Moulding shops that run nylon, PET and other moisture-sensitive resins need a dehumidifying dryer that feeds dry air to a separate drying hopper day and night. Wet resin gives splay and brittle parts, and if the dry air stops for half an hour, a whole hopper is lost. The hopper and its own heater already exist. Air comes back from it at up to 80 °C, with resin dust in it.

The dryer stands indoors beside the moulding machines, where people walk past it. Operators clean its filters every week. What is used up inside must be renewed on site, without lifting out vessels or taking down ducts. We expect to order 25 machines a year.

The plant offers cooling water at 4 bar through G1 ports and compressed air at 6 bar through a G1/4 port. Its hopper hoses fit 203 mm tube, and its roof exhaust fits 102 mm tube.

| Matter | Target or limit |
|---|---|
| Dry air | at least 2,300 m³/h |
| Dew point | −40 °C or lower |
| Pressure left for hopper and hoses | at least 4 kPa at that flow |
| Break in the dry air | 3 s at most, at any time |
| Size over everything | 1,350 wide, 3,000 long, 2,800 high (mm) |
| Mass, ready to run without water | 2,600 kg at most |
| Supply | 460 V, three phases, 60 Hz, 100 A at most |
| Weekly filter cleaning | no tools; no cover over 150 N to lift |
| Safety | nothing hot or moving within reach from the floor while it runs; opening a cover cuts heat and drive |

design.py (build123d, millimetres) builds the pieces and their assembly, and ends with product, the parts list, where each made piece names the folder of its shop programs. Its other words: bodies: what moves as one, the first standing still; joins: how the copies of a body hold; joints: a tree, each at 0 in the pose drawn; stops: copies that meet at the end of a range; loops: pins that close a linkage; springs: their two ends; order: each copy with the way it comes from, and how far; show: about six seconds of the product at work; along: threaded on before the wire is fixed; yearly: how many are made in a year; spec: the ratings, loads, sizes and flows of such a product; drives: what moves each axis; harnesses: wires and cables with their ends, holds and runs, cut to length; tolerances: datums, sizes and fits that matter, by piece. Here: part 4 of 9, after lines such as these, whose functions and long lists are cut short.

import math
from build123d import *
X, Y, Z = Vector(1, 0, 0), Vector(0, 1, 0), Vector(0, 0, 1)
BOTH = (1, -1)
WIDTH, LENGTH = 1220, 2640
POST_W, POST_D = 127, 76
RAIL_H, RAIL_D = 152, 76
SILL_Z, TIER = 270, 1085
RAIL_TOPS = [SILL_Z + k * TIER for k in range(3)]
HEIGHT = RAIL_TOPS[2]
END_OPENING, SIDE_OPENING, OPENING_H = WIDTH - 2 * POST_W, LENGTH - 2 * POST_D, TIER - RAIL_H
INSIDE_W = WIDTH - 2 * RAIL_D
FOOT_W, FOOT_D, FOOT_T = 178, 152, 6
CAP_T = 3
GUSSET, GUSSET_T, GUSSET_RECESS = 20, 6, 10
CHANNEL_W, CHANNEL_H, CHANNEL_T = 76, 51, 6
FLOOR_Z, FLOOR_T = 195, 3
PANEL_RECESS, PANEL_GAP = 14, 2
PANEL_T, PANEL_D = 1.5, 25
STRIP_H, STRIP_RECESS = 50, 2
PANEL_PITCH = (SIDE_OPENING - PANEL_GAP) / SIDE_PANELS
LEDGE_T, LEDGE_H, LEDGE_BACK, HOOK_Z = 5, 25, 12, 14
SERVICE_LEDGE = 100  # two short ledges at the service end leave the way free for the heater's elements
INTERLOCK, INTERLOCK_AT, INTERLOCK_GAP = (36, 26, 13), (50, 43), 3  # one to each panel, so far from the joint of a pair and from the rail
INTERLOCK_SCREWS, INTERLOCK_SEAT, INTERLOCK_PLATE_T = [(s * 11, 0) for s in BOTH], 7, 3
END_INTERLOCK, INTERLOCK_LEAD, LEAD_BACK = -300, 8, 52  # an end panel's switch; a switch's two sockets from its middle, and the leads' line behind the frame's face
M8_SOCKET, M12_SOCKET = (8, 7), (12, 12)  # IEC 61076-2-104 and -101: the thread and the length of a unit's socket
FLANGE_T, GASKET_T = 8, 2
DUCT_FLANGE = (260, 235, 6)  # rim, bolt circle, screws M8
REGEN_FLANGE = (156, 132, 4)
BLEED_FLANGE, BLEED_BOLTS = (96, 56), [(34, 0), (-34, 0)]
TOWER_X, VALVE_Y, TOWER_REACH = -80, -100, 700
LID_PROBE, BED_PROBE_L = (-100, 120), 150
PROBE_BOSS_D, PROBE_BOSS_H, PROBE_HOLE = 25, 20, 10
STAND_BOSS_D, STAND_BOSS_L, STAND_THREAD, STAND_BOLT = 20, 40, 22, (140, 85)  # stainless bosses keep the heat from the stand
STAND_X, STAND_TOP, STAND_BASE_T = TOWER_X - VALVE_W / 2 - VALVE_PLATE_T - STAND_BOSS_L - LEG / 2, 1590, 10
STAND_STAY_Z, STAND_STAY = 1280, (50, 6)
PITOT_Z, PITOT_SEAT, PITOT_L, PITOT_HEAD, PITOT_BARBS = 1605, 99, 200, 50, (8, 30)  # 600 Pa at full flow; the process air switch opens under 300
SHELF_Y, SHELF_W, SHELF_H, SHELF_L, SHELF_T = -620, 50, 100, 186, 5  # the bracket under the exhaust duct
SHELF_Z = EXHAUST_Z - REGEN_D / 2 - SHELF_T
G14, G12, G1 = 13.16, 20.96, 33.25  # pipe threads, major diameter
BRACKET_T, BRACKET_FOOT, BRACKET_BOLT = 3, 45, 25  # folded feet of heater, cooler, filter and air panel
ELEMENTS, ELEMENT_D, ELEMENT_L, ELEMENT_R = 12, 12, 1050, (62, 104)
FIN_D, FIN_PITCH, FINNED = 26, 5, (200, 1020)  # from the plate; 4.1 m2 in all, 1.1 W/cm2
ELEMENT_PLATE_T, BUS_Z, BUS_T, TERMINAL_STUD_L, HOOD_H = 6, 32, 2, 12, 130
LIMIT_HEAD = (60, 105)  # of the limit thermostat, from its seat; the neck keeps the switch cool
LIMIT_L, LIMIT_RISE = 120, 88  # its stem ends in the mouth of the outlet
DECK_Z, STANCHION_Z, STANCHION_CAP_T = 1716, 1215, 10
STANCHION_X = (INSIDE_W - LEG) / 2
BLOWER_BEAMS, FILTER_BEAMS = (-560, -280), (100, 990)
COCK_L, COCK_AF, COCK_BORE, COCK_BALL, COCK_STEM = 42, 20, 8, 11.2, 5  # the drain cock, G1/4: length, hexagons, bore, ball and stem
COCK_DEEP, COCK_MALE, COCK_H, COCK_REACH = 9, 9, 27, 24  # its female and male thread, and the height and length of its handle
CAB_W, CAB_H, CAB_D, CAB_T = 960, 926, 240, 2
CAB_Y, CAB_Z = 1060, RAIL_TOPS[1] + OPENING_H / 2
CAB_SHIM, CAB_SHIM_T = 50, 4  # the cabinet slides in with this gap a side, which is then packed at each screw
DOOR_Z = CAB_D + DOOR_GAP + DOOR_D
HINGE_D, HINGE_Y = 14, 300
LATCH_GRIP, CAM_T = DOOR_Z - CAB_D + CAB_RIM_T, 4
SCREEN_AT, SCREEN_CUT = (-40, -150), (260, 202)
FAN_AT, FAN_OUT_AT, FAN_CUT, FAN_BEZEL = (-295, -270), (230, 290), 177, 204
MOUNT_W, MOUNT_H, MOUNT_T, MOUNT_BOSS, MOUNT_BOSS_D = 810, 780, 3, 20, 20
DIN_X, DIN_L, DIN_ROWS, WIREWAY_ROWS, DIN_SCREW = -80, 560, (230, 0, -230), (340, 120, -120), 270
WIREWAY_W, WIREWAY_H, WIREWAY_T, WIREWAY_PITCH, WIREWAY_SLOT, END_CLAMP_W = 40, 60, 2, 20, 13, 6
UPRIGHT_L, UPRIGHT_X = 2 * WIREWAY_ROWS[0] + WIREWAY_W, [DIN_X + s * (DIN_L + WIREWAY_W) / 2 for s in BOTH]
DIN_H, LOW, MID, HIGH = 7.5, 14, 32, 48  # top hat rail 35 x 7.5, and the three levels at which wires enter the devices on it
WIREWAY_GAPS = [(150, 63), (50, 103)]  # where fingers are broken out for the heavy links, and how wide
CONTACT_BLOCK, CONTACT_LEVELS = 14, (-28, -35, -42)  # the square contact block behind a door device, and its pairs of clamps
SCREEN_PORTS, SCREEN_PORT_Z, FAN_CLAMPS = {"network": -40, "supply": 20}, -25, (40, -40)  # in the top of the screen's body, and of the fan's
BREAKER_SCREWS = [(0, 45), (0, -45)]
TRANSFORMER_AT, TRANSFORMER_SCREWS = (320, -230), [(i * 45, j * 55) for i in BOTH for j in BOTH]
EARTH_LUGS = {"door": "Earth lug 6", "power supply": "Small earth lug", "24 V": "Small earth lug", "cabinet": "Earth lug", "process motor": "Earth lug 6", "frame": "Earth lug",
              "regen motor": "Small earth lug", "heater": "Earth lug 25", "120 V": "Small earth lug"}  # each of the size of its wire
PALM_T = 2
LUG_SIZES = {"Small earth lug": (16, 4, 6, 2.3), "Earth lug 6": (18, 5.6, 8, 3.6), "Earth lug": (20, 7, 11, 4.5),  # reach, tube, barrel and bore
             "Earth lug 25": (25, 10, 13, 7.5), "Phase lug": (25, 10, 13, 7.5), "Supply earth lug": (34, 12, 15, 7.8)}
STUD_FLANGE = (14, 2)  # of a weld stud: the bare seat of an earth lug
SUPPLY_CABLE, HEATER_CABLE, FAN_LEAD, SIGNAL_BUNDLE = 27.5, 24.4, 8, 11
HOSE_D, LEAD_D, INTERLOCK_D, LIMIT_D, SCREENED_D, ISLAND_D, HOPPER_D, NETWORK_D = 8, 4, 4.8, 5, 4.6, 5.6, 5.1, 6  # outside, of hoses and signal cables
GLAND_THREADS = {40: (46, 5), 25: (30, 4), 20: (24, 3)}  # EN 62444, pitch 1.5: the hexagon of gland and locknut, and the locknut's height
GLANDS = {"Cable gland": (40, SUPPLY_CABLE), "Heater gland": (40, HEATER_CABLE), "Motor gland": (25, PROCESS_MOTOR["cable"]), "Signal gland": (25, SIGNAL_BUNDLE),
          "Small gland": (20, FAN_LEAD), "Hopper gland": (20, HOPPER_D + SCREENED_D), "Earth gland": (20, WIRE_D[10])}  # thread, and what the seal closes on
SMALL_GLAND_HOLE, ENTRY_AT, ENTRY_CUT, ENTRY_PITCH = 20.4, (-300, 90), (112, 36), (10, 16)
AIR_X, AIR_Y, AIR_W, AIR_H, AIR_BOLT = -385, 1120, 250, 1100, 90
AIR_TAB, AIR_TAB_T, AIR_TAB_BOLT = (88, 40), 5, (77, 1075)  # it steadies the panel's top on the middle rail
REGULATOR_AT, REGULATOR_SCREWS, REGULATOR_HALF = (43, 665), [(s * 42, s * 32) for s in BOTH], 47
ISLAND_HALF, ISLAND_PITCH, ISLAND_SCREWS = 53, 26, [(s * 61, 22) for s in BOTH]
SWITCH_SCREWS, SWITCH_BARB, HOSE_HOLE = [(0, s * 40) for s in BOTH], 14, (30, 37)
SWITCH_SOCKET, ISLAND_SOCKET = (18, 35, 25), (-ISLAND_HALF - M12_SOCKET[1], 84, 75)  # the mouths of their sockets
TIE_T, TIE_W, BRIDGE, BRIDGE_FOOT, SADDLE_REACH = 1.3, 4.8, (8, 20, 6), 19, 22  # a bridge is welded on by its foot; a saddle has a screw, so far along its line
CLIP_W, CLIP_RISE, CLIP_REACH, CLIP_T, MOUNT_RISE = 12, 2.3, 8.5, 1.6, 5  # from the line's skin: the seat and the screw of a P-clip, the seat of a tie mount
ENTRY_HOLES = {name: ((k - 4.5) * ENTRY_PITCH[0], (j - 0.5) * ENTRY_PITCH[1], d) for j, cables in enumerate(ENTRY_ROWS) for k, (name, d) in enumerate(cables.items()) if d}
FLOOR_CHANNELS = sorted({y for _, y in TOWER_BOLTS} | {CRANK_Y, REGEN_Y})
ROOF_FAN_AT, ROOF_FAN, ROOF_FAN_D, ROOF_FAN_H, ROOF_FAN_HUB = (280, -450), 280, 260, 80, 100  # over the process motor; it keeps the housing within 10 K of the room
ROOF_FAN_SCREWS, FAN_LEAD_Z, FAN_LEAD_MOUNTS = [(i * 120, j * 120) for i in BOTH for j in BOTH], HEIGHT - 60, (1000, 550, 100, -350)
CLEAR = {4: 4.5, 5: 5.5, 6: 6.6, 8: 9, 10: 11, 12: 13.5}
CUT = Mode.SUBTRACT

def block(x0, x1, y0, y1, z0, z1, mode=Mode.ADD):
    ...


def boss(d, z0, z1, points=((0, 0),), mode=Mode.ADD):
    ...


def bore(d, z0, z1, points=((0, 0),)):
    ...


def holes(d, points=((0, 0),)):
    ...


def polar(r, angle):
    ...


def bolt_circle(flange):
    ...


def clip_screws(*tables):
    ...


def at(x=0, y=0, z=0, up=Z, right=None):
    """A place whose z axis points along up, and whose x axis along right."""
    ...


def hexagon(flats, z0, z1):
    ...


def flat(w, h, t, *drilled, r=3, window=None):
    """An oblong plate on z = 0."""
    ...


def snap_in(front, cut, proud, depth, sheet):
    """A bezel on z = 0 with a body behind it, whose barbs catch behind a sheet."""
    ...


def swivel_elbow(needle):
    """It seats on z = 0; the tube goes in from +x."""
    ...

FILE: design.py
def make_speed_controller():
    return swivel_elbow(True)


def make_port_plug():
    with BuildPart() as plug:
        add(hexagon(17, 0, 6))
        boss(G14, -10, 0)
    return plug.part


def make_drain_cock():
    with BuildPart() as body:
        with BuildSketch(Plane.YZ.offset(COCK_MALE - COCK_L / 2)):
            Circle(COCK_AF / 2 - 0.5)
        extrude(amount=COCK_L - COCK_MALE - 1)
        with BuildSketch(Plane.YZ.offset(COCK_L / 2)):
            RegularPolygon(COCK_AF / 2, 6, major_radius=False)
        extrude(amount=-COCK_DEEP - 2)
        with BuildSketch(Plane.YZ.offset(COCK_MALE - COCK_L / 2)):  # a second hexagon, to screw the male end in
            RegularPolygon(COCK_AF / 2, 6, major_radius=False)
        extrude(amount=5)
        with BuildSketch(Plane.YZ.offset(-COCK_L / 2)):
            Circle(G14 / 2)
        extrude(amount=COCK_MALE + 1)
        chamfer(body.edges().group_by(Axis.X)[0], 0.06 * G14)
        Cylinder(COCK_STEM / 2 + 2.5, 0.62 * COCK_H, align=(Align.CENTER, Align.CENTER, Align.MIN))  # the stem's neck
        with Locations(Rotation(0, 90, 0)):
            Cylinder(COCK_BORE / 2, COCK_L, mode=CUT)
        with Locations(Location(((COCK_L - COCK_DEEP) / 2, 0, 0), (0, 90, 0))):
            Cylinder(G14 / 2, COCK_DEEP, mode=CUT)
        Sphere(COCK_BALL / 2 + 0.15, mode=CUT)
        Cylinder(COCK_STEM / 2 + 0.1, COCK_H, align=(Align.CENTER, Align.CENTER, Align.MIN), mode=CUT)
    return body.part


def make_drain_cock_handle():
    low = 0.62 * COCK_H + 0.3
    with BuildPart() as handle:
        Sphere(COCK_BALL / 2)
        Cylinder(COCK_STEM / 2, low + 1, align=(Align.CENTER, Align.CENTER, Align.MIN))
        with Locations(Rotation(0, 90, 0)):
            Cylinder(COCK_BORE / 2, COCK_L, mode=CUT)
        with BuildSketch(Plane.XY.offset(low)):
            Circle(COCK_STEM / 2 + 2.5)
            SlotOverall(COCK_REACH, 5.5)
        extrude(amount=COCK_H - low)
        fillet(handle.faces().sort_by(Axis.Z)[-1].edges(), 0.8)
        with Locations((0, 0, COCK_H)):  # the screw that holds it on the stem
            Cylinder(2.2, 2.4, mode=CUT)
            with Locations((0, 0, -0.7)):
                Cylinder(2, 1.2)
                Box(2.6, 0.6, 1.4, mode=CUT)
    return handle.part


def make_air_bulkhead():
    with BuildPart() as fitting:
        add(hexagon(27, 0, 16))
        boss(22, -20, 0)
        bore(8, -20, 16)
        bore(G14, 3, 16)  # G1/4 port
    return fitting.part


def make_filter_regulator():
    """On its wall bracket at z = 0; the air passes along x."""
    with BuildPart() as unit:
        block(-50, 50, -40, 40, 0, 3)
        block(-REGULATOR_HALF, REGULATOR_HALF, -20, 20, 3, 50)
        with Locations(at(20, 0, 30, Y)):
            boss(34, -88, 0)
            boss(30, 0, 68)
        with Locations(at(-27, 0, 30, Y)):
            boss(26, 0, 42)  # lockable dump valve
        boss(38, 50, 73, [(20, 0)])  # gauge
        with Locations(at(0, 0, 30, X), at(0, 0, 30, -X)):
            bore(G14, REGULATOR_HALF - 12, REGULATOR_HALF)
            bore(6, 0, REGULATOR_HALF)
        bore(CLEAR[5], 0, 3, REGULATOR_SCREWS)
    return unit.part


ISLAND_PORTS = [((k - 0.5) * ISLAND_PITCH, z) for k in range(3) for z in (12, 34)]  # the station before these, at the inlet, is the supply and exhaust valve


def socket(size, mouth):
    """The threaded barrel of a round connector; it ends at that place, whose z points out."""
    with Locations(mouth):
        boss(size[0], -size[1] - 5, 0)
        bore(size[0] - 2, -size[1] / 2, 0)
        boss(size[0] / 2, -size[1] / 2, -1)  # its contacts


SOCKETS = {"Valve island": at(*ISLAND_SOCKET, -X), "Pressure switch": at(*SWITCH_SOCKET, Y), "Dew point sensor": at(0, 0, 80 + M12_SOCKET[1]),
           "Limit thermostat": at(0, -35 - M12_SOCKET[1], sum(LIMIT_HEAD) / 2, -Y), "Roof fan": at(ROOF_FAN / 2 + M12_SOCKET[1], 0, FAN_LEAD_Z - HEIGHT, X)}
INTERLOCK_SOCKETS = {side: at(side * INTERLOCK_LEAD, INTERLOCK[1] / 2 + M8_SOCKET[1], INTERLOCK[2] / 2, Y) for side in BOTH}  # from the cabinet, and on to the next switch


def make_valve_island():
    with BuildPart() as island:
        block(-ISLAND_HALF - 15, ISLAND_HALF + 15, -35, 35, 0, 4)
        block(-ISLAND_HALF, ISLAND_HALF, -35, 35, 4, 46)
        with GridLocations(ISLAND_PITCH, 0, 4, 1):
            block(-11, 11, -35, 45, 46, 81)
            boss(6, 81, 84, [(0, 30)])  # manual override
            block(-11, 11, 45, 75, 50, 100)  # coil
        block(-ISLAND_HALF, ISLAND_HALF, 75, 93, 60, 90)  # the common plug of the four coils
        socket(M12_SOCKET, SOCKETS["Valve island"])
        with Locations(at(ISLAND_HALF, 0, 25, X)):
            boss(16, 0, 30, [(0, 0), (-22, 0)])  # silencers
        with Locations(at(0, -35, 0, -Y)):
            bore(G14, -10, 0, ISLAND_PORTS)
        with Locations(at(-ISLAND_HALF, 0, 30, -X)):
            bore(G14, -10, 0)
        bore(CLEAR[5], 0, 4, ISLAND_SCREWS)
    return island.part


def make_pressure_switch():
    with BuildPart() as switch:
        block(-9, 9, -48, 48, 0, 3)
        boss(64, 0, 50)
        with Locations(at(0, 0, 25, -Y)):
            boss(6, 25, 44, [(s * SWITCH_BARB, 0) for s in BOTH])
        bore(CLEAR[5], 0, 3, SWITCH_SCREWS)
        socket(M8_SOCKET, SOCKETS["Pressure switch"])
    return switch.part


def make_pitot_tube():
    """It seats on z = 0 and spans the duct; its row of impact holes and its two barbs face -y."""
    apart, reach = PITOT_BARBS
    with BuildPart() as pitot:
        add(hexagon(17, 0, 10))
        boss(G14, -12, 0)
        boss(10, -PITOT_L, PITOT_HEAD)
        block(-2 * apart, 2 * apart, -10, 10, PITOT_HEAD - 8, PITOT_HEAD + 8)
        with Locations(at(up=-Y)):
            boss(6, 0, reach, [(s * apart, PITOT_HEAD) for s in BOTH])
            bore(2, 0, 5, [(0, s * r - PITOT_SEAT - PROBE_BOSS_H) for r in (45, 76) for s in BOTH])
    return pitot.part


# Bought heaters, sensors and electrics


def make_heating_element():
    """A hairpin toward -z; its glands seat on z = 0, its terminal studs point to +z."""
    half = (ELEMENT_R[1] - ELEMENT_R[0]) / 2
    legs, turn = [(s * half, 0) for s in BOTH], half + ELEMENT_D / 2 - ELEMENT_L
    with BuildPart() as element:
        with BuildSketch(Plane.XY.offset(turn)):
            with Locations(legs[0]):
                Circle(ELEMENT_D / 2)
        revolve(axis=Axis((0, 0, turn), Y), revolution_arc=180)
        boss(ELEMENT_D, turn, 0, legs)
        with Locations(*[(0, 0, -z) for z in range(FINNED[1], FINNED[0], -10 * FIN_PITCH)]):
            boss(FIN_D, 0, 1, legs)
        boss(22, -5, 0, legs)
        boss(16, 0, 18, legs)
        boss(11, 18, BUS_Z, legs)
        boss(5, BUS_Z, BUS_Z + TERMINAL_STUD_L, legs)
    return element.part


def probe(length):
    with BuildPart() as sensor:
        add(hexagon(17, 0, 10))
        boss(G14, -12, 0)
        boss(6, -length, 0)
        boss(9, 10, 45)
    return sensor.part


def make_duct_thermocouple():
    return probe(100)


def make_bed_thermocouple():
    return probe(BED_PROBE_L)


def make_limit_thermostat():
    with BuildPart() as thermostat:
        add(probe(LIMIT_L))
        boss(9, 10, LIMIT_HEAD[0])
        with BuildSketch(Plane.XY.offset(LIMIT_HEAD[0])):
            RectangleRounded(52, 70, 6)
        extrude(amount=LIMIT_HEAD[1] - LIMIT_HEAD[0])
        boss(12, LIMIT_HEAD[1], LIMIT_HEAD[1] + 8, [(0, 20)])  # reset button
        socket(M12_SOCKET, SOCKETS["Limit thermostat"])
    return thermostat.part


def cable_lug(name, d=6):
    """The palm lies on z = 0, the wire leaves along +x."""
    reach, tube, barrel, hole = LUG_SIZES[name]
    with BuildPart() as lug:
        with BuildSketch():
            with Locations((2, 0)):
                SlotCenterToCenter(4, 2 * d)
            Rectangle(reach - barrel + 2, tube, align=(Align.MIN, Align.CENTER))
            holes(d + 0.3)
        extrude(amount=PALM_T)
        with Locations(at(0, 0, tube / 2, X)):
            boss(tube, reach - barrel, reach)
            bore(hole, reach - barrel + 2, reach)
    return lug.part


def make_phase_lug():
    return cable_lug("Phase lug")


def make_small_earth_lug():
    return cable_lug("Small earth lug")


def make_earth_lug_6():
    return cable_lug("Earth lug 6")


def make_earth_lug():
    return cable_lug("Earth lug")


def make_earth_lug_25():
    return cable_lug("Earth lug 25")


def make_supply_earth_lug():
    return cable_lug("Supply earth lug", 8)


def make_tie_bridge():
    """It is welded on at z = 0; the line runs along y, and its tie passes under the bar."""
    w, length, h = BRIDGE
    with BuildPart() as bridge:
        block(-w / 2, w / 2, -length / 2, length / 2, 0, h)
        block(-w / 2, w / 2, -4, 4, 0, h - 2.5, CUT)
        block(-BRIDGE_FOOT / 2, BRIDGE_FOOT / 2, -length / 2, length / 2, 0, CLIP_T)
    return bridge.part


def make_tie_saddle():
    """A bridge whose foot has a screw at -y."""
    w, length, h = BRIDGE
    with BuildPart() as saddle:
        block(-CLIP_W / 2, CLIP_W / 2, -SADDLE_REACH - CLIP_W / 2, length / 2, 0, CLIP_T)
        bore(CLEAR[5], 0, CLIP_T, [(0, -SADDLE_REACH)])
        block(-w / 2, w / 2, -length / 2, length / 2, CLIP_T, h)
        block(-w / 2, w / 2, -4, 4, CLIP_T, h - 2.5, CUT)
    return saddle.part


def p_clip(d, line=None):
    """A cushioned band on z = 0, which closes on a line along y; the screw stands at +x."""
    rise, screw = d / 2 + CLIP_RISE, d / 2 + CLIP_REACH
    with BuildPart() as clip:
        with BuildSketch():
            with Locations((screw / 2 + 3, 0)):
                RectangleRounded(screw + 6, CLIP_W, 2)
            holes(5.3, [(screw, 0)])
        extrude(amount=CLIP_T)
        with Locations(at(0, 0, rise, Y)):
            boss(2 * rise - 0.2, -CLIP_W / 2, CLIP_W / 2)
            bore(line or d, -CLIP_W, CLIP_W)
    return clip.part


def make_p_clip_5():
    return p_clip(5)


def make_p_clip_8():
    return p_clip(8)


def make_p_clip_10():
    return p_clip(10)


def make_p_clip_25():
    return p_clip(25, HEATER_CABLE)


def tie_mount(d):
    """A self-adhesive base on z = 0 with its tie drawn round a line along y."""
    rise = d / 2 + MOUNT_RISE
    with BuildPart() as mount:
        block(-10, 10, -10, 10, 0, 2)
        block(-4, 4, -4, 4, 2, MOUNT_RISE)
        with Locations(at(0, 0, rise, Y)):
            boss(d + 2 * TIE_T, -TIE_W / 2, TIE_W / 2)
            bore(d, -TIE_W, TIE_W)
        block(-3, 3, -3, 3, rise + d / 2 + 0.2, rise + d / 2 + 5)
    return mount.part


def make_hose_mount():
    return tie_mount(HOSE_D)


def make_loom_mount():
    """A self-adhesive base on z = 0, for a tie round a bundle along y."""
    with BuildPart() as mount:
        block(-10, 10, -10, 10, 0, 2)
        block(-5, 5, -6, 6, 2, BRIDGE[2])
        block(-5, 5, -3, 3, 2, 4, CUT)
    return mount.part


def make_lead_mount():
    return tie_mount(INTERLOCK_D)


def make_interlock_switch():
    with BuildPart() as switch:
        add(flat(*INTERLOCK, (CLEAR[5], INTERLOCK_SCREWS)))
        bore(10.5, INTERLOCK_SEAT, INTERLOCK[2], INTERLOCK_SCREWS)
        socket(M8_SOCKET, INTERLOCK_SOCKETS[1])
        with Locations(INTERLOCK_SOCKETS[-1]):  # the outgoing one has its thread inside
            boss(M8_SOCKET[0] + 2, -M8_SOCKET[1] - 5, 0)
            bore(M8_SOCKET[0], -M8_SOCKET[1], 0)
            boss(M8_SOCKET[0] / 2, -M8_SOCKET[1], -1)
    return switch.part


def make_bridging_plug():
    """It is screwed into a socket whose mouth is z = 0, and loops both channels back."""
    with BuildPart() as plug:
        boss(M8_SOCKET[0] + 2, 0, 22)
        fillet(plug.edges().group_by(Axis.Z)[-1], 2)
        boss(M8_SOCKET[0], -5, 0)
        bore(M8_SOCKET[0] - 2.5, -5, 0)
    return plug.part


def make_interlock_magnet():
    return flat(*INTERLOCK)


def make_dew_point_sensor():
    with BuildPart() as sensor:
        add(hexagon(27, 0, 12))
        boss(G12, -10, 0)
        boss(12, -50, 0)
        boss(26, 12, 80)
        socket(M12_SOCKET, SOCKETS["Dew point sensor"])
    return sensor.part


def gland_length(size):
    return 36 if size == 40 else size + 4


def cable_gland(name):
    size, cable = GLANDS[name]
    (flats, nut), length = GLAND_THREADS[size], gland_length(size)
    with BuildPart() as gland:
        add(hexagon(flats, 0, nut + 1))
        boss(size, -9, length)
        add(hexagon(flats, 0.4 * length, 0.85 * length))
        bore(cable, -9, length)
    return gland.part


def make_cable_gland():
    return cable_gland("Cable gland")


def make_heater_gland():
    return cable_gland("Heater gland")


def make_motor_gland():
    return cable_gland("Motor gland")


def make_signal_gland():
    return cable_gland("Signal gland")


def make_small_gland():
    return cable_gland("Small gland")


def make_hopper_gland():
    return cable_gland("Hopper gland")


def make_earth_gland():
    return cable_gland("Earth gland")


def make_hopper_socket():
    with BuildPart() as socket:
        boss(20, -10, 0)
        add(hexagon(27, 0, 4))
        boss(23, 4, 22)  # M23x1 for the plug's ring
        bore(19, 10, 22)
        bore(1.2, 4, 10, [polar(r, 360 * k / count) for r, count in ((6.5, 9), (2.2, 3)) for k in range(count)])
        bore(GLANDS["Hopper gland"][1], -10, -4)
    return socket.part


def make_hose_grommet():
    """Its groove takes the air panel, which lies under z = 0."""
    with BuildPart() as grommet:
        boss(HOSE_HOLE[0], -BRACKET_T, 0)
        for z in (0, -BRACKET_T - 2.5):
            boss(HOSE_HOLE[0] + 4, z, z + 2.5)
        bore(HOSE_HOLE[0] - 6, -2 * BRACKET_T, BRACKET_T)
    return grommet.part


def make_cable_entry():
    with BuildPart() as entry:
        add(snap_in((ENTRY_CUT[0] + 14, ENTRY_CUT[1] + 14), ENTRY_CUT, 5, 9, CAB_T))
        for x, y, d in ENTRY_HOLES.values():
            bore(d, -9, 5, [(x, y)])
    return entry.part


def make_touch_screen():
    with BuildPart() as screen:
        add(snap_in((271, 213), SCREEN_CUT, 6, 40, CAB_T))
        block(-111.5, 111.5, -62.5, 62.5, 5, 6, CUT)
        with Locations(*[(x, SCREEN_CUT[1] / 2, SCREEN_PORT_Z) for x in SCREEN_PORTS.values()]):
            Box(12, 16, 7, mode=CUT)  # RJ45 of IEC 60603-7, and a header for a pluggable terminal 5.08
    return screen.part


def grille(depth):
    with BuildPart() as unit:
        add(snap_in((FAN_BEZEL, FAN_BEZEL), (FAN_CUT, FAN_CUT), 24, depth, CAB_T))
        bore(FAN_CUT - 10, -depth, 10)
        with GridLocations(0, 13, 1, 13):
            block(4 - FAN_CUT / 2, FAN_CUT / 2 - 4, -3, 3, 10, 24, CUT)
    return unit.part


def make_cabinet_fan():
    with BuildPart() as fan:
        add(grille(105))
        with Locations((FAN_CLAMPS[0], FAN_CUT / 2, FAN_CLAMPS[1])), GridLocations(6, 0, 2, 1):
            Box(4, 6, 4, mode=CUT)
    return fan.part


def make_cabinet_vent():
    return grille(18)

def make_roof_fan():
    """It hangs under z = 0 and blows up; a wire guard closes each end."""
    with BuildPart() as case:
        with BuildSketch(Plane.XY.offset(-8), Plane.XY.offset(-ROOF_FAN_H)):
            RectangleRounded(ROOF_FAN, ROOF_FAN, 12)
            holes(6, ROOF_FAN_SCREWS)
        extrude(amount=8)
        boss(ROOF_FAN_D + 6, -ROOF_FAN_H, 0)
        block(0, ROOF_FAN / 2, -20, 20, -ROOF_FAN_H, -ROOF_FAN_H / 2)  # terminal box
        bore(ROOF_FAN_D, -ROOF_FAN_H, 0)
        socket(M12_SOCKET, SOCKETS["Roof fan"])
        with BuildSketch(Plane.XY.offset(-2), Plane.XY.offset(-ROOF_FAN_H)):
            with GridLocations(9.5, 0, 27, 1):
                Rectangle(1.5, ROOF_FAN)
            Rectangle(ROOF_FAN, 6)
            Circle(ROOF_FAN_D / 2 + 1, mode=Mode.INTERSECT)
        extrude(amount=2)
        boss(ROOF_FAN_HUB, -ROOF_FAN_H, 20 - ROOF_FAN_H)  # motor
        with PolarLocations(0, 2, angular_range=180):
            block(-ROOF_FAN_D / 2 - 1, ROOF_FAN_D / 2 + 1, -3, 3, -ROOF_FAN_H, 10 - ROOF_FAN_H)
        bore(12.1, 2 - ROOF_FAN_H, 20 - ROOF_FAN_H)
    return case.part


def make_roof_fan_wheel():
    with BuildPart() as wheel:
        with PolarLocations((ROOF_FAN_D + ROOF_FAN_HUB) / 4 - 5, 5), Locations((0, 0, -ROOF_FAN_H / 2)):
            Box((ROOF_FAN_D - ROOF_FAN_HUB) / 2 + 10, 64, 2, rotation=(30, 0, 0))
        boss(ROOF_FAN_D - 6, -ROOF_FAN_H, 0, mode=Mode.INTERSECT)
        boss(ROOF_FAN_HUB, 20 - ROOF_FAN_H, -20)
        boss(12, 2.1 - ROOF_FAN_H, -20)
    return wheel.part


def contact_clamps(pairs):
    return [(-CONTACT_BLOCK / 2, s * CONTACT_BLOCK / 4, z) for z in CONTACT_LEVELS[-pairs:] for s in BOTH]


def device(collar, proud, guide, depth=45, contacts=0):
    """The fixed part of a 22 mm panel device; its collar seats on z = 0, and its nut passes over the contact block."""
    with BuildPart() as body:
        boss(collar, 0, proud)
        boss(22, -12, 0)
        boss(20, -24 if contacts else -depth, -12)
        if contacts:
            block(-CONTACT_BLOCK / 2, CONTACT_BLOCK / 2, -CONTACT_BLOCK / 2, CONTACT_BLOCK / 2, -depth, -24)
            with Locations(*contact_clamps(contacts)):
                Box(4, 4, 4, mode=CUT)
        block(-1.5, 1.5, 0, 12.7, -1.5, 0)  # key for the notch
        if guide:
            bore(guide, -22 if depth > LATCH_GRIP else -depth, proud)
    return body.part


def make_stop_button():
    return device(29.5, 11, 14, contacts=2)


def make_stop_button_head():
    with BuildPart() as head:
        boss(40, 16, 35)
        fillet(head.edges().group_by(Axis.Z)[-1], 8)
        boss(13.9, -17, 16)
    return head.part


def make_run_switch():
    return device(29.5, 10, 14, contacts=1)


def make_run_switch_knob():
    with BuildPart() as knob:
        boss(13.9, -22, 10)
        boss(24, 10, 14)
        block(-3.5, 3.5, -12, 12, 14, 28)
    return knob.part


def make_setup_switch():
    return device(29.5, 10, 14, contacts=3)


def make_setup_switch_key():
    with BuildPart() as key:
        boss(13.9, -22, 10)
        boss(18, 10, 12)
        with BuildSketch(Plane.YZ):
            with Locations((0, 14)):
                Rectangle(8, 6)
            with Locations((0, 26)):
                RectangleRounded(22, 20, 5)
            holes(4, [(0, 31)])
        extrude(amount=1.2, both=True)
    return key.part


def make_alarm_lamp():
    return device(29.5, 14, 0, contacts=1)


def make_isolator_bezel():
    return device(66, 10, 16, 20)


def make_isolator_handle():
    with BuildPart() as handle:
        boss(15.9, -20, 10)
        boss(40, 10, 22)
        block(-20, 62, -9, 9, 22, 42)
        bore(8.6, -20, -4)
    return handle.part


def make_door_latch():
    return device(28, 4, 14, LATCH_GRIP)


def make_door_latch_insert():
    with BuildPart() as insert:
        boss(13.9, -LATCH_GRIP, 4)
        block(-4, 4, -4, 4, -LATCH_GRIP - CAM_T, -LATCH_GRIP)
        block(-7, 7, -1, 1, 0, 4, CUT)
        bore(5, -LATCH_GRIP - CAM_T, -10)
    return insert.part


def make_door_latch_cam():
    """Ramps at its edges draw the door onto its foam."""
    with BuildPart() as cam:
        block(-9, 20, -9, 9, -CAM_T, 0)
        with BuildSketch(Plane.YZ.offset(20)):
            Polygon((-9, -CAM_T), (9, -CAM_T), (9, -3), (2, 0), (-2, 0), (-9, -3), align=None)
        extrude(amount=25)
        with BuildSketch(Plane.XZ):
            Polygon((38, 0), (45, -3), (45, 0), align=None)
        extrude(amount=9, both=True, mode=CUT)
        block(-4, 4, -4, 4, -CAM_T, 0, CUT)
    return cam.part


def make_hinge_pin_half():
    with BuildPart() as half:
        boss(HINGE_D, -40, 0)
        fillet(half.edges().group_by(Axis.Z)[0], 5)
        boss(8, 0, 28)
    return half.part


def make_hinge_socket_half():
    with BuildPart() as half:
        boss(HINGE_D, 0, 40)
        fillet(half.edges().group_by(Axis.Z)[-1], 5)
        bore(8.1, 0, 30)
    return half.part


def make_din_rail():
    with BuildPart() as top_hat:
        block(-DIN_L / 2, DIN_L / 2, -13.5, 13.5, 0, 7.5)
        block(-DIN_L / 2, DIN_L / 2, -17.5, 17.5, 6.5, 7.5)
        block(-DIN_L / 2, DIN_L / 2, -12.5, 12.5, 1, 7.5, CUT)
        bore(CLEAR[5], 0, 1, [(s * DIN_SCREW, 0) for s in BOTH])
    return top_hat.part


def wireway(length, gaps):
    """A slotted duct along x; its fingers are broken out where other ducts or heavy links meet it."""
    inner = WIREWAY_W / 2 - WIREWAY_T
    with BuildPart() as trough:
        block(-length / 2, length / 2, -WIREWAY_W / 2, WIREWAY_W / 2, 0, WIREWAY_H)
        block(-length / 2, length / 2, -inner, inner, WIREWAY_T, WIREWAY_H - 2, CUT)
        block(-length / 2, length / 2, 0.6 - inner, inner - 0.6, WIREWAY_T, WIREWAY_H, CUT)  # leaves the beads that hold the cover
        with BuildSketch(Plane.XY.offset(5)):
            with GridLocations(WIREWAY_PITCH, 0, length // WIREWAY_PITCH - 1, 1):
                Rectangle(WIREWAY_SLOT, 2 * WIREWAY_W)
            for x, width in gaps:
                with Locations((x, 0)):
                    Rectangle(width, 2 * WIREWAY_W)
        extrude(amount=WIREWAY_H, mode=CUT)
        bore(CLEAR[5], 0, WIREWAY_T, [(s * DIN_SCREW, 0) for s in BOTH])
    return trough.part


def wireway_cover(length):
    """It lies on z = 0; its barbs catch under the duct's beads."""
    inner = WIREWAY_W / 2 - WIREWAY_T
    with BuildPart() as cover:
        with BuildSketch(Plane.YZ):
            Polygon((0, 0), (inner - 1.8, 0), (inner - 1.8, -5), (inner - 1, -5), (inner - 0.1, -2), (inner - 0.7, -2), (inner - 0.7, 0),
                    (WIREWAY_W / 2, 0), (WIREWAY_W / 2, 1.5), (0, 1.5), align=None)
            mirror(about=Plane.YZ)
        extrude(amount=length / 2 - 1, both=True)
    return cover.part


def make_wireway():
    return wireway(DIN_L, [(x - DIN_X, width) for x, width in WIREWAY_GAPS])


def make_wireway_cover():
    return wireway_cover(DIN_L)


def make_upright_wireway():
    return wireway(UPRIGHT_L, [(y, WIREWAY_W) for y in WIREWAY_ROWS])


def make_upright_wireway_cover():
    return wireway_cover(UPRIGHT_L)


RAIL_SIZES = {  # width, height, depth, poles
    "Heater breaker": (81, 90, 70, 3), "Process motor breaker": (45, 97, 92, 3), "Regen motor breaker": (45, 97, 92, 3),
    "Control breaker": (35.6, 85, 68, 2), "Heater contactor": (70, 140, 152, 3), "Heater fuses": (106, 125, 76, 3), "Motor contactor": (45, 85, 97, 3),
    "Heater relay": (150, 125, 140, 3), "Power supply": (60, 125, 113, 4), "Controller": (125, 100, 75, 20),
    "Analogue module": (70, 100, 75, 7), "Safety relay": (22.5, 100, 110, 4), "Phase monitor": (22.5, 86, 104, 3), "Terminal row": (80, 60, 56, 8),
    "Line contactor": (70, 140, 152, 3), "Distribution block": (84, 90, 80, 3), "Safety terminal row": (42, 70, 75, 8),
    "Signal terminal row": (87, 70, 75, 14), "Door terminal row": (62, 70, 75, 12), "Fuse terminal row": (62, 90, 75, 15),
}
TOP, BOTTOM = BOTH
TRANSFORMER_BLOCK, NETWORK_PORT = (90, 24, 114), (-50, 40)  # its terminal block and the level of its clamps; the controller's RJ45, across and out
FACE_SIZES = {**RAIL_SIZES, "Main breaker": (76, 130), "Control transformer": TRANSFORMER_BLOCK}
POLES, COIL = [(TOP, MID, "1 3 5"), (BOTTOM, MID, "2 4 6")], (TOP, LOW, "A1 21 22 A2")


def numbered(form, count, first=1):
    return " ".join(form.format(k) for k in range(first, first + count))


def two_decks(count):
    """Columns of double-deck terminals: a and b are their lower and upper clamps above, c and d those below."""
    return [(side, level, numbered("{}" + deck, count)) for deck, (side, level) in zip("abcd", ((TOP, MID), (TOP, HIGH), (BOTTOM, MID), (BOTTOM, HIGH)))]


TERMINAL_ROWS = {  # side, level, and the names from left to right; each clamp takes one wire
    **dict.fromkeys(("Heater breaker", "Heater fuses", "Process motor breaker", "Regen motor breaker"), POLES),
    **dict.fromkeys(("Line contactor", "Heater contactor"), [*POLES, COIL]),
    "Main breaker": [*POLES, (BOTTOM, 56, "T2 T4 -")],
    "Motor contactor": [*POLES, COIL, (TOP, HIGH, "T1 T3 T5")],
    "Distribution block": [*POLES, (TOP, LOW, "P1 R1 P2 R2 P3 R3")],
    "Control breaker": [(TOP, MID, "1 3"), (BOTTOM, MID, "2 4")],
    "Control transformer": [(TOP, TRANSFORMER_BLOCK[2], "H1 H2 X1 X2 E")],
    "Heater relay": [(TOP, MID, "- 1 3 5 -"), (BOTTOM, MID, "- 2 4 6 -"), (TOP, LOW, "A1 A2 F1 F2" + " -" * 20)],
    "Power supply": [(TOP, MID, "L N - PE"), (BOTTOM, MID, "P M - -")],
    "Phase monitor": [(TOP, HIGH, "L1 L2 L3"), (BOTTOM, MID, "11 - 14")],
    "Safety relay": [(TOP, MID, "A1 S11 S21 S33"), (TOP, HIGH, "13 23 33 41"), (BOTTOM, MID, "A2 S12 S22 S34"), (BOTTOM, HIGH, "14 24 34 42")],
    "Controller": [(TOP, MID, f"- - - - P M 1P {numbered('Q{}', 8, 0)} 2P Q8 Q9 R1 R2"), (BOTTOM, MID, f"- - - - - - 1M {numbered('I{}', 13, 0)}"), (BOTTOM, HIGH, "- - - - A B G" + " -" * 13)],
    "Analogue module": [(TOP, HIGH, "A B G - - - -"), (TOP, MID, "- - - - - - P M - - 8P 8M 8S -"),
                        *[(BOTTOM, level, numbered("{}" + pole, 7)) for level, pole in ((HIGH, "P"), (MID, "M"), (LOW, "S"))]],
    "Terminal row": [(TOP, MID, numbered("{}a", 8)), (BOTTOM, MID, numbered("{}c", 8))],
    "Signal terminal row": two_decks(14),
    "Door terminal row": two_decks(12),
    "Safety terminal row": two_decks(8)[:3],  # twin clamps above
    "Fuse terminal row": [(TOP, MID, "- " * 14 + "E"), *[(BOTTOM, level, " ".join([*[f"F{fuse}{way}" for fuse in range(1, 5) for way in ways], numbered("M{}", 6, first), feed]))
                                                        for level, ways, first, feed in ((LOW, "ab", 1, "-"), (MID, "cd", 7, "M"), (HIGH, "ef", 13, "P"))]],
}
TERMINALS = {piece: {name: ((k + 0.5) * pitch - w / 2, side * h / 2, level, min(0.6 * pitch, 10))
                     for side, level, text in rows for pitch in [w / len(text.split())] for k, name in enumerate(text.split()) if name != "-"}
             for piece, rows in TERMINAL_ROWS.items() for w, h, *_ in [FACE_SIZES[piece]]}  # the mouth of each clamp, and its size


def clamp_mouths(name):
    for size in {size for *_, size in TERMINALS[name].values()}:
        with Locations(*[mouth[:3] for mouth in TERMINALS[name].values() if mouth[3] == size]):
            Box(size, 4, size, mode=CUT)


def pole_x(name, pole):
    w, _, _, poles = RAIL_SIZES[name]
    return (pole + 0.5) * w / poles - w / 2


def rail_device(name):
    """Clips over a 35 mm DIN rail that lies along x on z = 0, with terminals at +y and -y."""
    w, h, depth, poles = RAIL_SIZES[name]
    places, screw = [pole_x(name, k) for k in range(poles)], min(0.6 * w / poles, 10)
    with BuildPart() as case:
        block(-w / 2, w / 2, -h / 2, h / 2, 3, 0.7 * depth)
        block(-w / 2, w / 2, -0.3 * h, 0.3 * h, 0.7 * depth, depth + DIN_H)
        block(-w / 2, w / 2, -17.6, 17.6, 6.4, DIN_H, CUT)
        block(-w / 2, w / 2, -17, 17, 3, 6.4, CUT)
        with BuildSketch(Plane.XY.offset(0.7 * depth)):
            with Locations(*[(x, s * 0.4 * h) for x in places for s in BOTH]):
                RegularPolygon(screw / 2, 8)
        extrude(amount=-3, mode=CUT)
        clamp_mouths(name)
    return case.part


def front_of(name):
    return Locations((0, 0, RAIL_SIZES[name][2] + DIN_H))


def lamps(points):
    with Locations(*points):
        Box(3, 3, 2, mode=CUT)


def line_breaker(name):
    w = RAIL_SIZES[name][0]
    with BuildPart() as breaker:
        add(rail_device(name))
        with front_of(name):
            block(3 - w / 2, w / 2 - 3, -14, 10, -4, 0, CUT)
            block(4 - w / 2, w / 2 - 4, 1, 8, -4, 9)  # toggle, switched on
    return breaker.part


def motor_breaker(name):
    with BuildPart() as breaker:
        add(rail_device(name))
        with front_of(name):
            boss(28, 0, 3, [(0, 10)])
            block(-3.5, 3.5, -4, 24, 3, 13)  # rotary handle
            bore(13, -2, 0, [(-10, -18)])  # current dial
    return breaker.part


def contactor(name):
    w = RAIL_SIZES[name][0]
    with BuildPart() as case:
        add(rail_device(name))
        with front_of(name):
            block(-0.3 * w, 0.3 * w, -9, 9, -3, 0, CUT)
            block(-5, 5, -5, 5, -3, 2)  # the armature's flag
    return case.part


def make_heater_breaker():
    return line_breaker("Heater breaker")


def make_process_motor_breaker():
    return motor_breaker("Process motor breaker")


def make_regen_motor_breaker():
    return motor_breaker("Regen motor breaker")


def make_control_breaker():
    return line_breaker("Control breaker")


def make_heater_contactor():
    return contactor("Heater contactor")


def make_line_contactor():
    return contactor("Line contactor")


def make_distribution_block():
    """Each pole is fed from below, and has three clamps above."""
    return rail_device("Distribution block")


def make_motor_contactor():
    return contactor("Motor contactor")


def make_heater_fuses():
    with BuildPart() as holder:
        add(rail_device("Heater fuses"))
        with front_of("Heater fuses"), Locations(*[(pole_x("Heater fuses", k), 0) for k in range(3)]):
            block(-14, 14, 12, 30, 0, 6)  # the grip of each carrier
    return holder.part


def make_heater_relay():
    """Three poles on a finned sink, with its fan in front."""
    _, h, depth, _ = RAIL_SIZES["Heater relay"]
    with BuildPart() as relay:
        add(rail_device("Heater relay"))
        with GridLocations(10, 0, 14, 1):
            block(-3.5, 3.5, -h / 2, h / 2, MID + 14, depth, CUT)
        with front_of("Heater relay"):
            add(flat(70, 70, 15, (66, [(0, 0)])))
            boss(28, 0, 15)
            with PolarLocations(0, 4, angular_range=180):
                block(-34, 34, -1, 1, 13, 15)
    return relay.part


def make_power_supply():
    with BuildPart() as supply:
        add(rail_device("Power supply"))
        with front_of("Power supply"):
            with GridLocations(0, 7, 1, 7):
                block(-14, 14, -1.5, 1.5, -2, 0, CUT)
            lamps([(-10, -31)])
    return supply.part


def logic_module(name):
    w, _, _, poles = RAIL_SIZES[name]
    with BuildPart() as module:
        add(rail_device(name))
        with front_of(name):
            lamps([(pole_x(name, k), s * 24) for k in range(poles) for s in BOTH])
            block(5 - w / 2, min(21 - w / 2, w / 2 - 5), -7, 7, -5, 0, CUT)  # card slot or setting window
    return module.part


def make_controller():
    with BuildPart() as controller:
        add(logic_module("Controller"))
        with Locations((NETWORK_PORT[0], RAIL_SIZES["Controller"][1] / 2, NETWORK_PORT[1])):
            Box(12, 16, 7, mode=CUT)  # RJ45 of IEC 60603-7
    return controller.part


def make_analogue_module():
    return logic_module("Analogue module")


def make_safety_relay():
    return logic_module("Safety relay")


def make_phase_monitor():
    return logic_module("Phase monitor")


def terminal_row(name):
    w, h, _, poles = RAIL_SIZES[name]
    with BuildPart() as row:
        add(rail_device(name))
        with GridLocations(w / poles, 0, poles - 1, 1):
            block(-0.4, 0.4, -h / 2, h / 2, 12, 100, CUT)
    return row.part


def make_terminal_row():
    return terminal_row("Terminal row")


def make_safety_terminal_row():
    return terminal_row("Safety terminal row")


def make_signal_terminal_row():
    return terminal_row("Signal terminal row")


def make_door_terminal_row():
    return terminal_row("Door terminal row")


def make_fuse_terminal_row():
    return terminal_row("Fuse terminal row")


def make_rail_end_clamp():
    with BuildPart() as clamp:
        block(-END_CLAMP_W / 2, END_CLAMP_W / 2, -24, 24, 3, 35)
        block(-END_CLAMP_W, END_CLAMP_W, -17.5, 17.5, 6.5, 7.5, CUT)
        block(-END_CLAMP_W, END_CLAMP_W, -17, 17, 3, 6.5, CUT)
    return clamp.part


def make_main_breaker():
    reach = DOOR_Z - CAB_T - MOUNT_BOSS - MOUNT_T - 10
    with BuildPart() as case:
        block(-38, 38, -65, 65, 0, 70)
        block(-32, 32, -32, 32, 70, 110)  # rotary drive
        boss(8, 110, reach)
        bore(CLEAR[5], 0, 4, BREAKER_SCREWS)
        bore(11, 4, 70, BREAKER_SCREWS)
        bore(10, 55, 70, [(x, s * 58) for x in (-25, 0, 25) for s in BOTH])
        clamp_mouths("Main breaker")
    return case.part


def make_control_transformer():
    with BuildPart() as unit:
        add(flat(120, 130, 3, (CLEAR[5], TRANSFORMER_SCREWS)))
        block(-60, 60, -28, 28, 3, 105)
        block(-38, 38, -46, 46, 22, 86)
        with Locations((0, 0, TRANSFORMER_BLOCK[2] - 0.5)):
            Box(*TRANSFORMER_BLOCK[:2], 17)
        clamp_mouths("Control transformer")
    return unit.part


# Layout: where each copy stands, what it is joined to, and the step that brings it in.

PLACES, BODIES, JOINS, JOINTS, STOPS, SPRINGS = {}, {"frame": []}, [], [], [], []
ENDS = {}  # the copies on which wires, hoses and belts end or are held, by their job
STAGES = {}


def put(piece, place, body=None):
    PLACES.setdefault(piece, []).append(place)
    copy = f"{piece}-{len(PLACES[piece])}"
    if body:
        BODIES.setdefault(body, []).append(copy)
    return copy


def put_all(piece, face, points, body=None):
    return [put(piece, face * Pos(x, y), body) for x, y in points]


def serving(job, copy):
    ENDS[job] = copy
    return copy


def join(kind, first, *others):
    JOINS.extend([first, other, kind] for other in others)
    return first


def point(place, x=0, y=0, z=0):
    return [round(v, 3) for v in (place * Pos(x, y, z)).position]


def way(place, direction=Z):
    return (place * Pos(direction)).position - place.position


def place_of(copy):
    piece, _, number = copy.rpartition("-")
    return PLACES[piece][int(number) - 1]


def led_in(copy, *moves):
    """A copy that is brought round a corner; the moves lead from its place outward."""
    return {"put": [copy], "path": [[round(v, 4) for v in move] for move in moves]}


def step(copies, toward=None, travel=40):
    """Copies come in from that side, or else along their own z axis."""
    copies = [copies] if isinstance(copies, str) else list(copies)
    toward = way(place_of(copies[0])) if toward is None else toward
    return {"put": copies, "from": [round(v, 6) for v in toward], "travel": travel}


def screwed_in(screws, length, aside=None, *moves):
    """Screws in a tight place, one at a time: each comes from its own side of the pattern."""
    middle = sum((place_of(copy).position for copy in screws), Vector()) / len(screws)
    return [led_in(copy, way(place) * (length + 1), *([aside * math.copysign(1, aside.dot(place.position - middle) + 1)] if aside else []), *moves)
            for copy in screws for place in [place_of(copy)]]


def wrapped(copy):
    return {"put": [copy], "in_place": "wound"}


def unit(name, steps, *moves):
    """Built aside, then brought in; the moves lead from its place outward."""
    return [{"group": name, "steps": steps}, led_in("@" + name, *moves)]


def weld(piece, place, *onto, toward=None, travel=40, body=None):
    """Places a piece, welds it on, and gives its name and its step."""
    copy = join("weld", put(piece, place, body), *onto)
    return copy, step(copy, toward, travel)


def flanged(stub, flange_piece, place, face, shell, turn=0):
    """A branch on a shell, with a slip-on flange whose face lies that far along it."""
    tube, first = weld(stub, place, shell, travel=80)
    return [first, weld(flange_piece, place * Pos(0, 0, face - FLANGE_T) * Rot(0, 0, turn), tube)[1]]


def lugs(onto, *seats):
    """Lifting lugs that stand on those places, each along its x axis."""
    return [weld("Lifting lug", seat * Rot(90, 0, 0), onto, toward=way(seat), travel=60)[1] for seat in seats]


def earth_point(job, seat, onto, body=None):
    """A welded stud with the lug of one earth wire, which leaves along x."""
    ENDS[f"{job} stud"], welded = weld("Earth stud", seat, onto, travel=100, body=body)
    return [welded, step(serving(f"{job} earth", put(EARTH_LUGS[job], seat * Pos(0, 0, STUD_FLANGE[1]), body)), travel=20),
            step(put("Flange nut M6", seat * Pos(0, 0, STUD_FLANGE[1] + PALM_T), body), travel=20)]


def clips(face, tables):
    """The P-clips of each line, numbered along it."""
    held = [serving((job, k), put(f"P clip {size}", face * Pos(*middle) * Rot(0, 0, side))) for job, table in tables.items() for k, (size, middle, side) in enumerate(table)]
    return [step(held, travel=20), step(put_all("Pan screw M5x10", face * Pos(0, 0, CLIP_T), clip_screws(*tables.values())), travel=20)]


def mounts(job, onto, seats, piece="Tie bridge", body=None, travel=20):
    """The tie points of one line, numbered along it; bridges are welded on before painting, and mounts stuck on after it."""
    return step([serving((job, k), join("weld" if piece == "Tie bridge" else "glue", put(piece, seat, body), onto)) for k, seat in enumerate(seats)], travel=travel)


def reached(stage, steps):
    """Harnesses are laid after the last of these steps."""
    STAGES[stage] = steps[-1]["put"][-1]
    return steps


def bolt_up(kind, face, side, *moves):
    """Gasket and screws of a flanged joint; face is that of the plain flange, and looks at the tapped one."""
    points = {"Duct": bolt_circle(DUCT_FLANGE), "Regen": bolt_circle(REGEN_FLANGE), "Bleed": BLEED_BOLTS}[kind]
    screw, travel = ("Bolt M8x16", 100) if kind == "Bleed" else ("Bolt M8x20", 270 if kind == "Duct" else 160)
    seat = face * at(0, 0, -FLANGE_T, -Z)
    return [step(put(f"{kind} gasket", face), side, travel), *screwed_in(sorted(put_all(screw, seat, points), key=lambda copy: place_of(copy).position.Z), 20, *moves)]


def joint(name, kind, on, moves, place, axis=Z, **words):
    JOINTS.append({"name": name, "type": kind, "on": on, "moves": moves, "at": point(place), "axis": [round(v, 6) for v in way(place, axis)], **words})


def stop(name, value, *between):
    STOPS.append({"joint": name, "at": value, "between": list(between)})


FROM_ABOVE = Z * HEIGHT
FACES = {"front": Rot(0, 0, 0) * Pos(0, -LENGTH / 2), "right": Rot(0, 0, 90) * Pos(0, -WIDTH / 2),
         "service": Rot(0, 0, 180) * Pos(0, -LENGTH / 2), "left": Rot(0, 0, 270) * Pos(0, -WIDTH / 2)}  # y points inward from each face
SIDES = ("right", "left")
RAILS, STRIPS, POSTS, STANCHIONS = {}, {}, {}, {}
INTERLOCK_BACK = PANEL_RECESS + PANEL_T + 2 * INTERLOCK[2] + INTERLOCK_GAP  # of a switch, from the frame's face
TIERS, STAND_POSTS = ("lower", "upper"), [VALVE_Y + s * STAND_BOLT[0] for s in BOTH]


def interlock_seats(name, tier):
    """Where the switches of a face's panels stand, in the panels' order."""
    along = [i * PANEL_PITCH + j * INTERLOCK_AT[0] for i in (-1, 1) for j in (-1, 1)] if name in SIDES else [END_INTERLOCK]
    return [FACES[name] * at(x, INTERLOCK_BACK, RAIL_TOPS[tier] + INTERLOCK_AT[1], -Y) for x in along]


def frame():
    for name, face in FACES.items():
        for tier, top in enumerate(RAIL_TOPS):
            kind = "side rail" if name in SIDES else "end rail"
            piece = "Top " + kind if top == HEIGHT and name != "service" else kind.capitalize()
            RAILS[name, tier] = put(piece, face * Pos(0, RAIL_D / 2, top))
    ends = {}
    for name, j in (("front", -1), ("service", 1)):
        rails, steps = [RAILS[name, tier] for tier in range(3)], []
        for side, i in zip(SIDES, BOTH):
            x, y = i * (WIDTH - POST_W) / 2, j * (LENGTH - POST_D) / 2
            post = POSTS[i, j] = join("weld", put("Post", at(x, y, FOOT_T)), *rails, *[RAILS[side, tier] for tier in range(3)])
            steps += [{"put": [post]}, step(rails, -X)] if i > 0 else [step(post, -X)]
            foot = at(i * (WIDTH - FOOT_W) / 2, j * (LENGTH - FOOT_D) / 2, 0 if i == j else FOOT_T, Z * i * j, X * i)
            steps += [weld("Foot plate", foot, post, toward=-Z)[1], weld("Post cap", at(x, y, HEIGHT - CAP_T), post)[1]]
        ends[name] = unit(f"{name} end frame", steps, Y * j * 100)
    steps = [*ends["front"], step([RAILS[side, tier] for side in SIDES for tier in range(3)], Y), *ends["service"]]
    for name, face in FACES.items():
        kind, opening = ("Side", SIDE_OPENING) if name in SIDES else ("End", END_OPENING)
        for s in BOTH:
            corner = face * at(s * opening / 2, GUSSET_RECESS + GUSSET_T / 2, SILL_Z - RAIL_H, Y * -s, X * -s)
            post = POSTS[math.copysign(1, corner.position.X), math.copysign(1, corner.position.Y)]
            steps.append(weld("Leg gusset", corner, post, RAILS[name, 0], toward=way(face, -Y))[1])
        for tier in (0,) if name == "service" else (0, 1):
            piece, along = ("Service ledge", [s * (opening - SERVICE_LEDGE - 1) / 2 for s in BOTH]) if name == "service" else (f"{kind} ledge", [0])
            steps += [weld(piece, face * Pos(x, PANEL_RECESS + LEDGE_BACK, RAIL_TOPS[tier]), RAILS[name, tier])[1] for x in along]
            STRIPS[name, tier], fitted = weld(f"{kind} strip", face * Pos(0, STRIP_RECESS, RAIL_TOPS[tier] + OPENING_H), RAILS[name, tier + 1], toward=way(face, -Y), travel=60)
            steps.append(fitted)
    channels = [join("weld", put("Floor channel", at(0, y, FLOOR_Z - FLOOR_T)), *[RAILS[side, 0] for side in SIDES]) for y in FLOOR_CHANNELS]
    steps += [step(channels, Z, 200), weld("Floor sheet", at(0, 0, FLOOR_Z - FLOOR_T), *channels, travel=HEIGHT)[1]]
    for side, i in zip(SIDES, BOTH):
        for y in BLOWER_BEAMS + FILTER_BEAMS:
            STANCHIONS[side, y], fitted = weld("Stanchion", at(i * STANCHION_X, y, STANCHION_Z), RAILS[side, 1], toward=X * -i)
            steps += [fitted, weld("Stanchion cap", at(i * STANCHION_X, y, DECK_Z - CHANNEL_T - STANCHION_CAP_T), STANCHIONS[side, y])[1]]
        steps.append(weld("Cabinet angle", at(i * (CAB_W / 2 + CAB_SHIM_T), SIDE_OPENING / 2, CAB_Z, Z * -i, X * i), POSTS[i, 1], toward=-Y)[1])
    for name, tier in STRIPS:
        piece, along = ("Interlock plate", [s * PANEL_PITCH for s in BOTH]) if name in SIDES else ("End interlock plate", [END_INTERLOCK])
        steps += [weld(piece, FACES[name] * at(x, INTERLOCK_BACK + INTERLOCK_PLATE_T, RAIL_TOPS[tier], -Y), RAILS[name, tier], toward=Z)[1] for x in along]
    base, fitted = weld("Stand base", at(STAND_X, VALVE_Y, FLOOR_Z), "Floor sheet-1")
    steps.append(fitted)
    for y in STAND_POSTS:
        post, fitted = weld("Stand post", at(STAND_X, y, FLOOR_Z + STAND_BASE_T), base)
        steps += [fitted, weld("Stand stay", at(-INSIDE_W / 2, y, STAND_STAY_Z), post, RAILS["left", 1], travel=400)[1]]
    return steps + [weld("Duct bracket", at(INSIDE_W / 2, SHELF_Y, SHELF_Z, Z, -X), RAILS["right", 1], toward=-X)[1],
                    weld("Air panel tab", at(-INSIDE_W / 2, AIR_Y - BRACKET_T, FLOOR_Z + AIR_TAB_BOLT[1], -Y), RAILS["left", 1], toward=X)[1]]
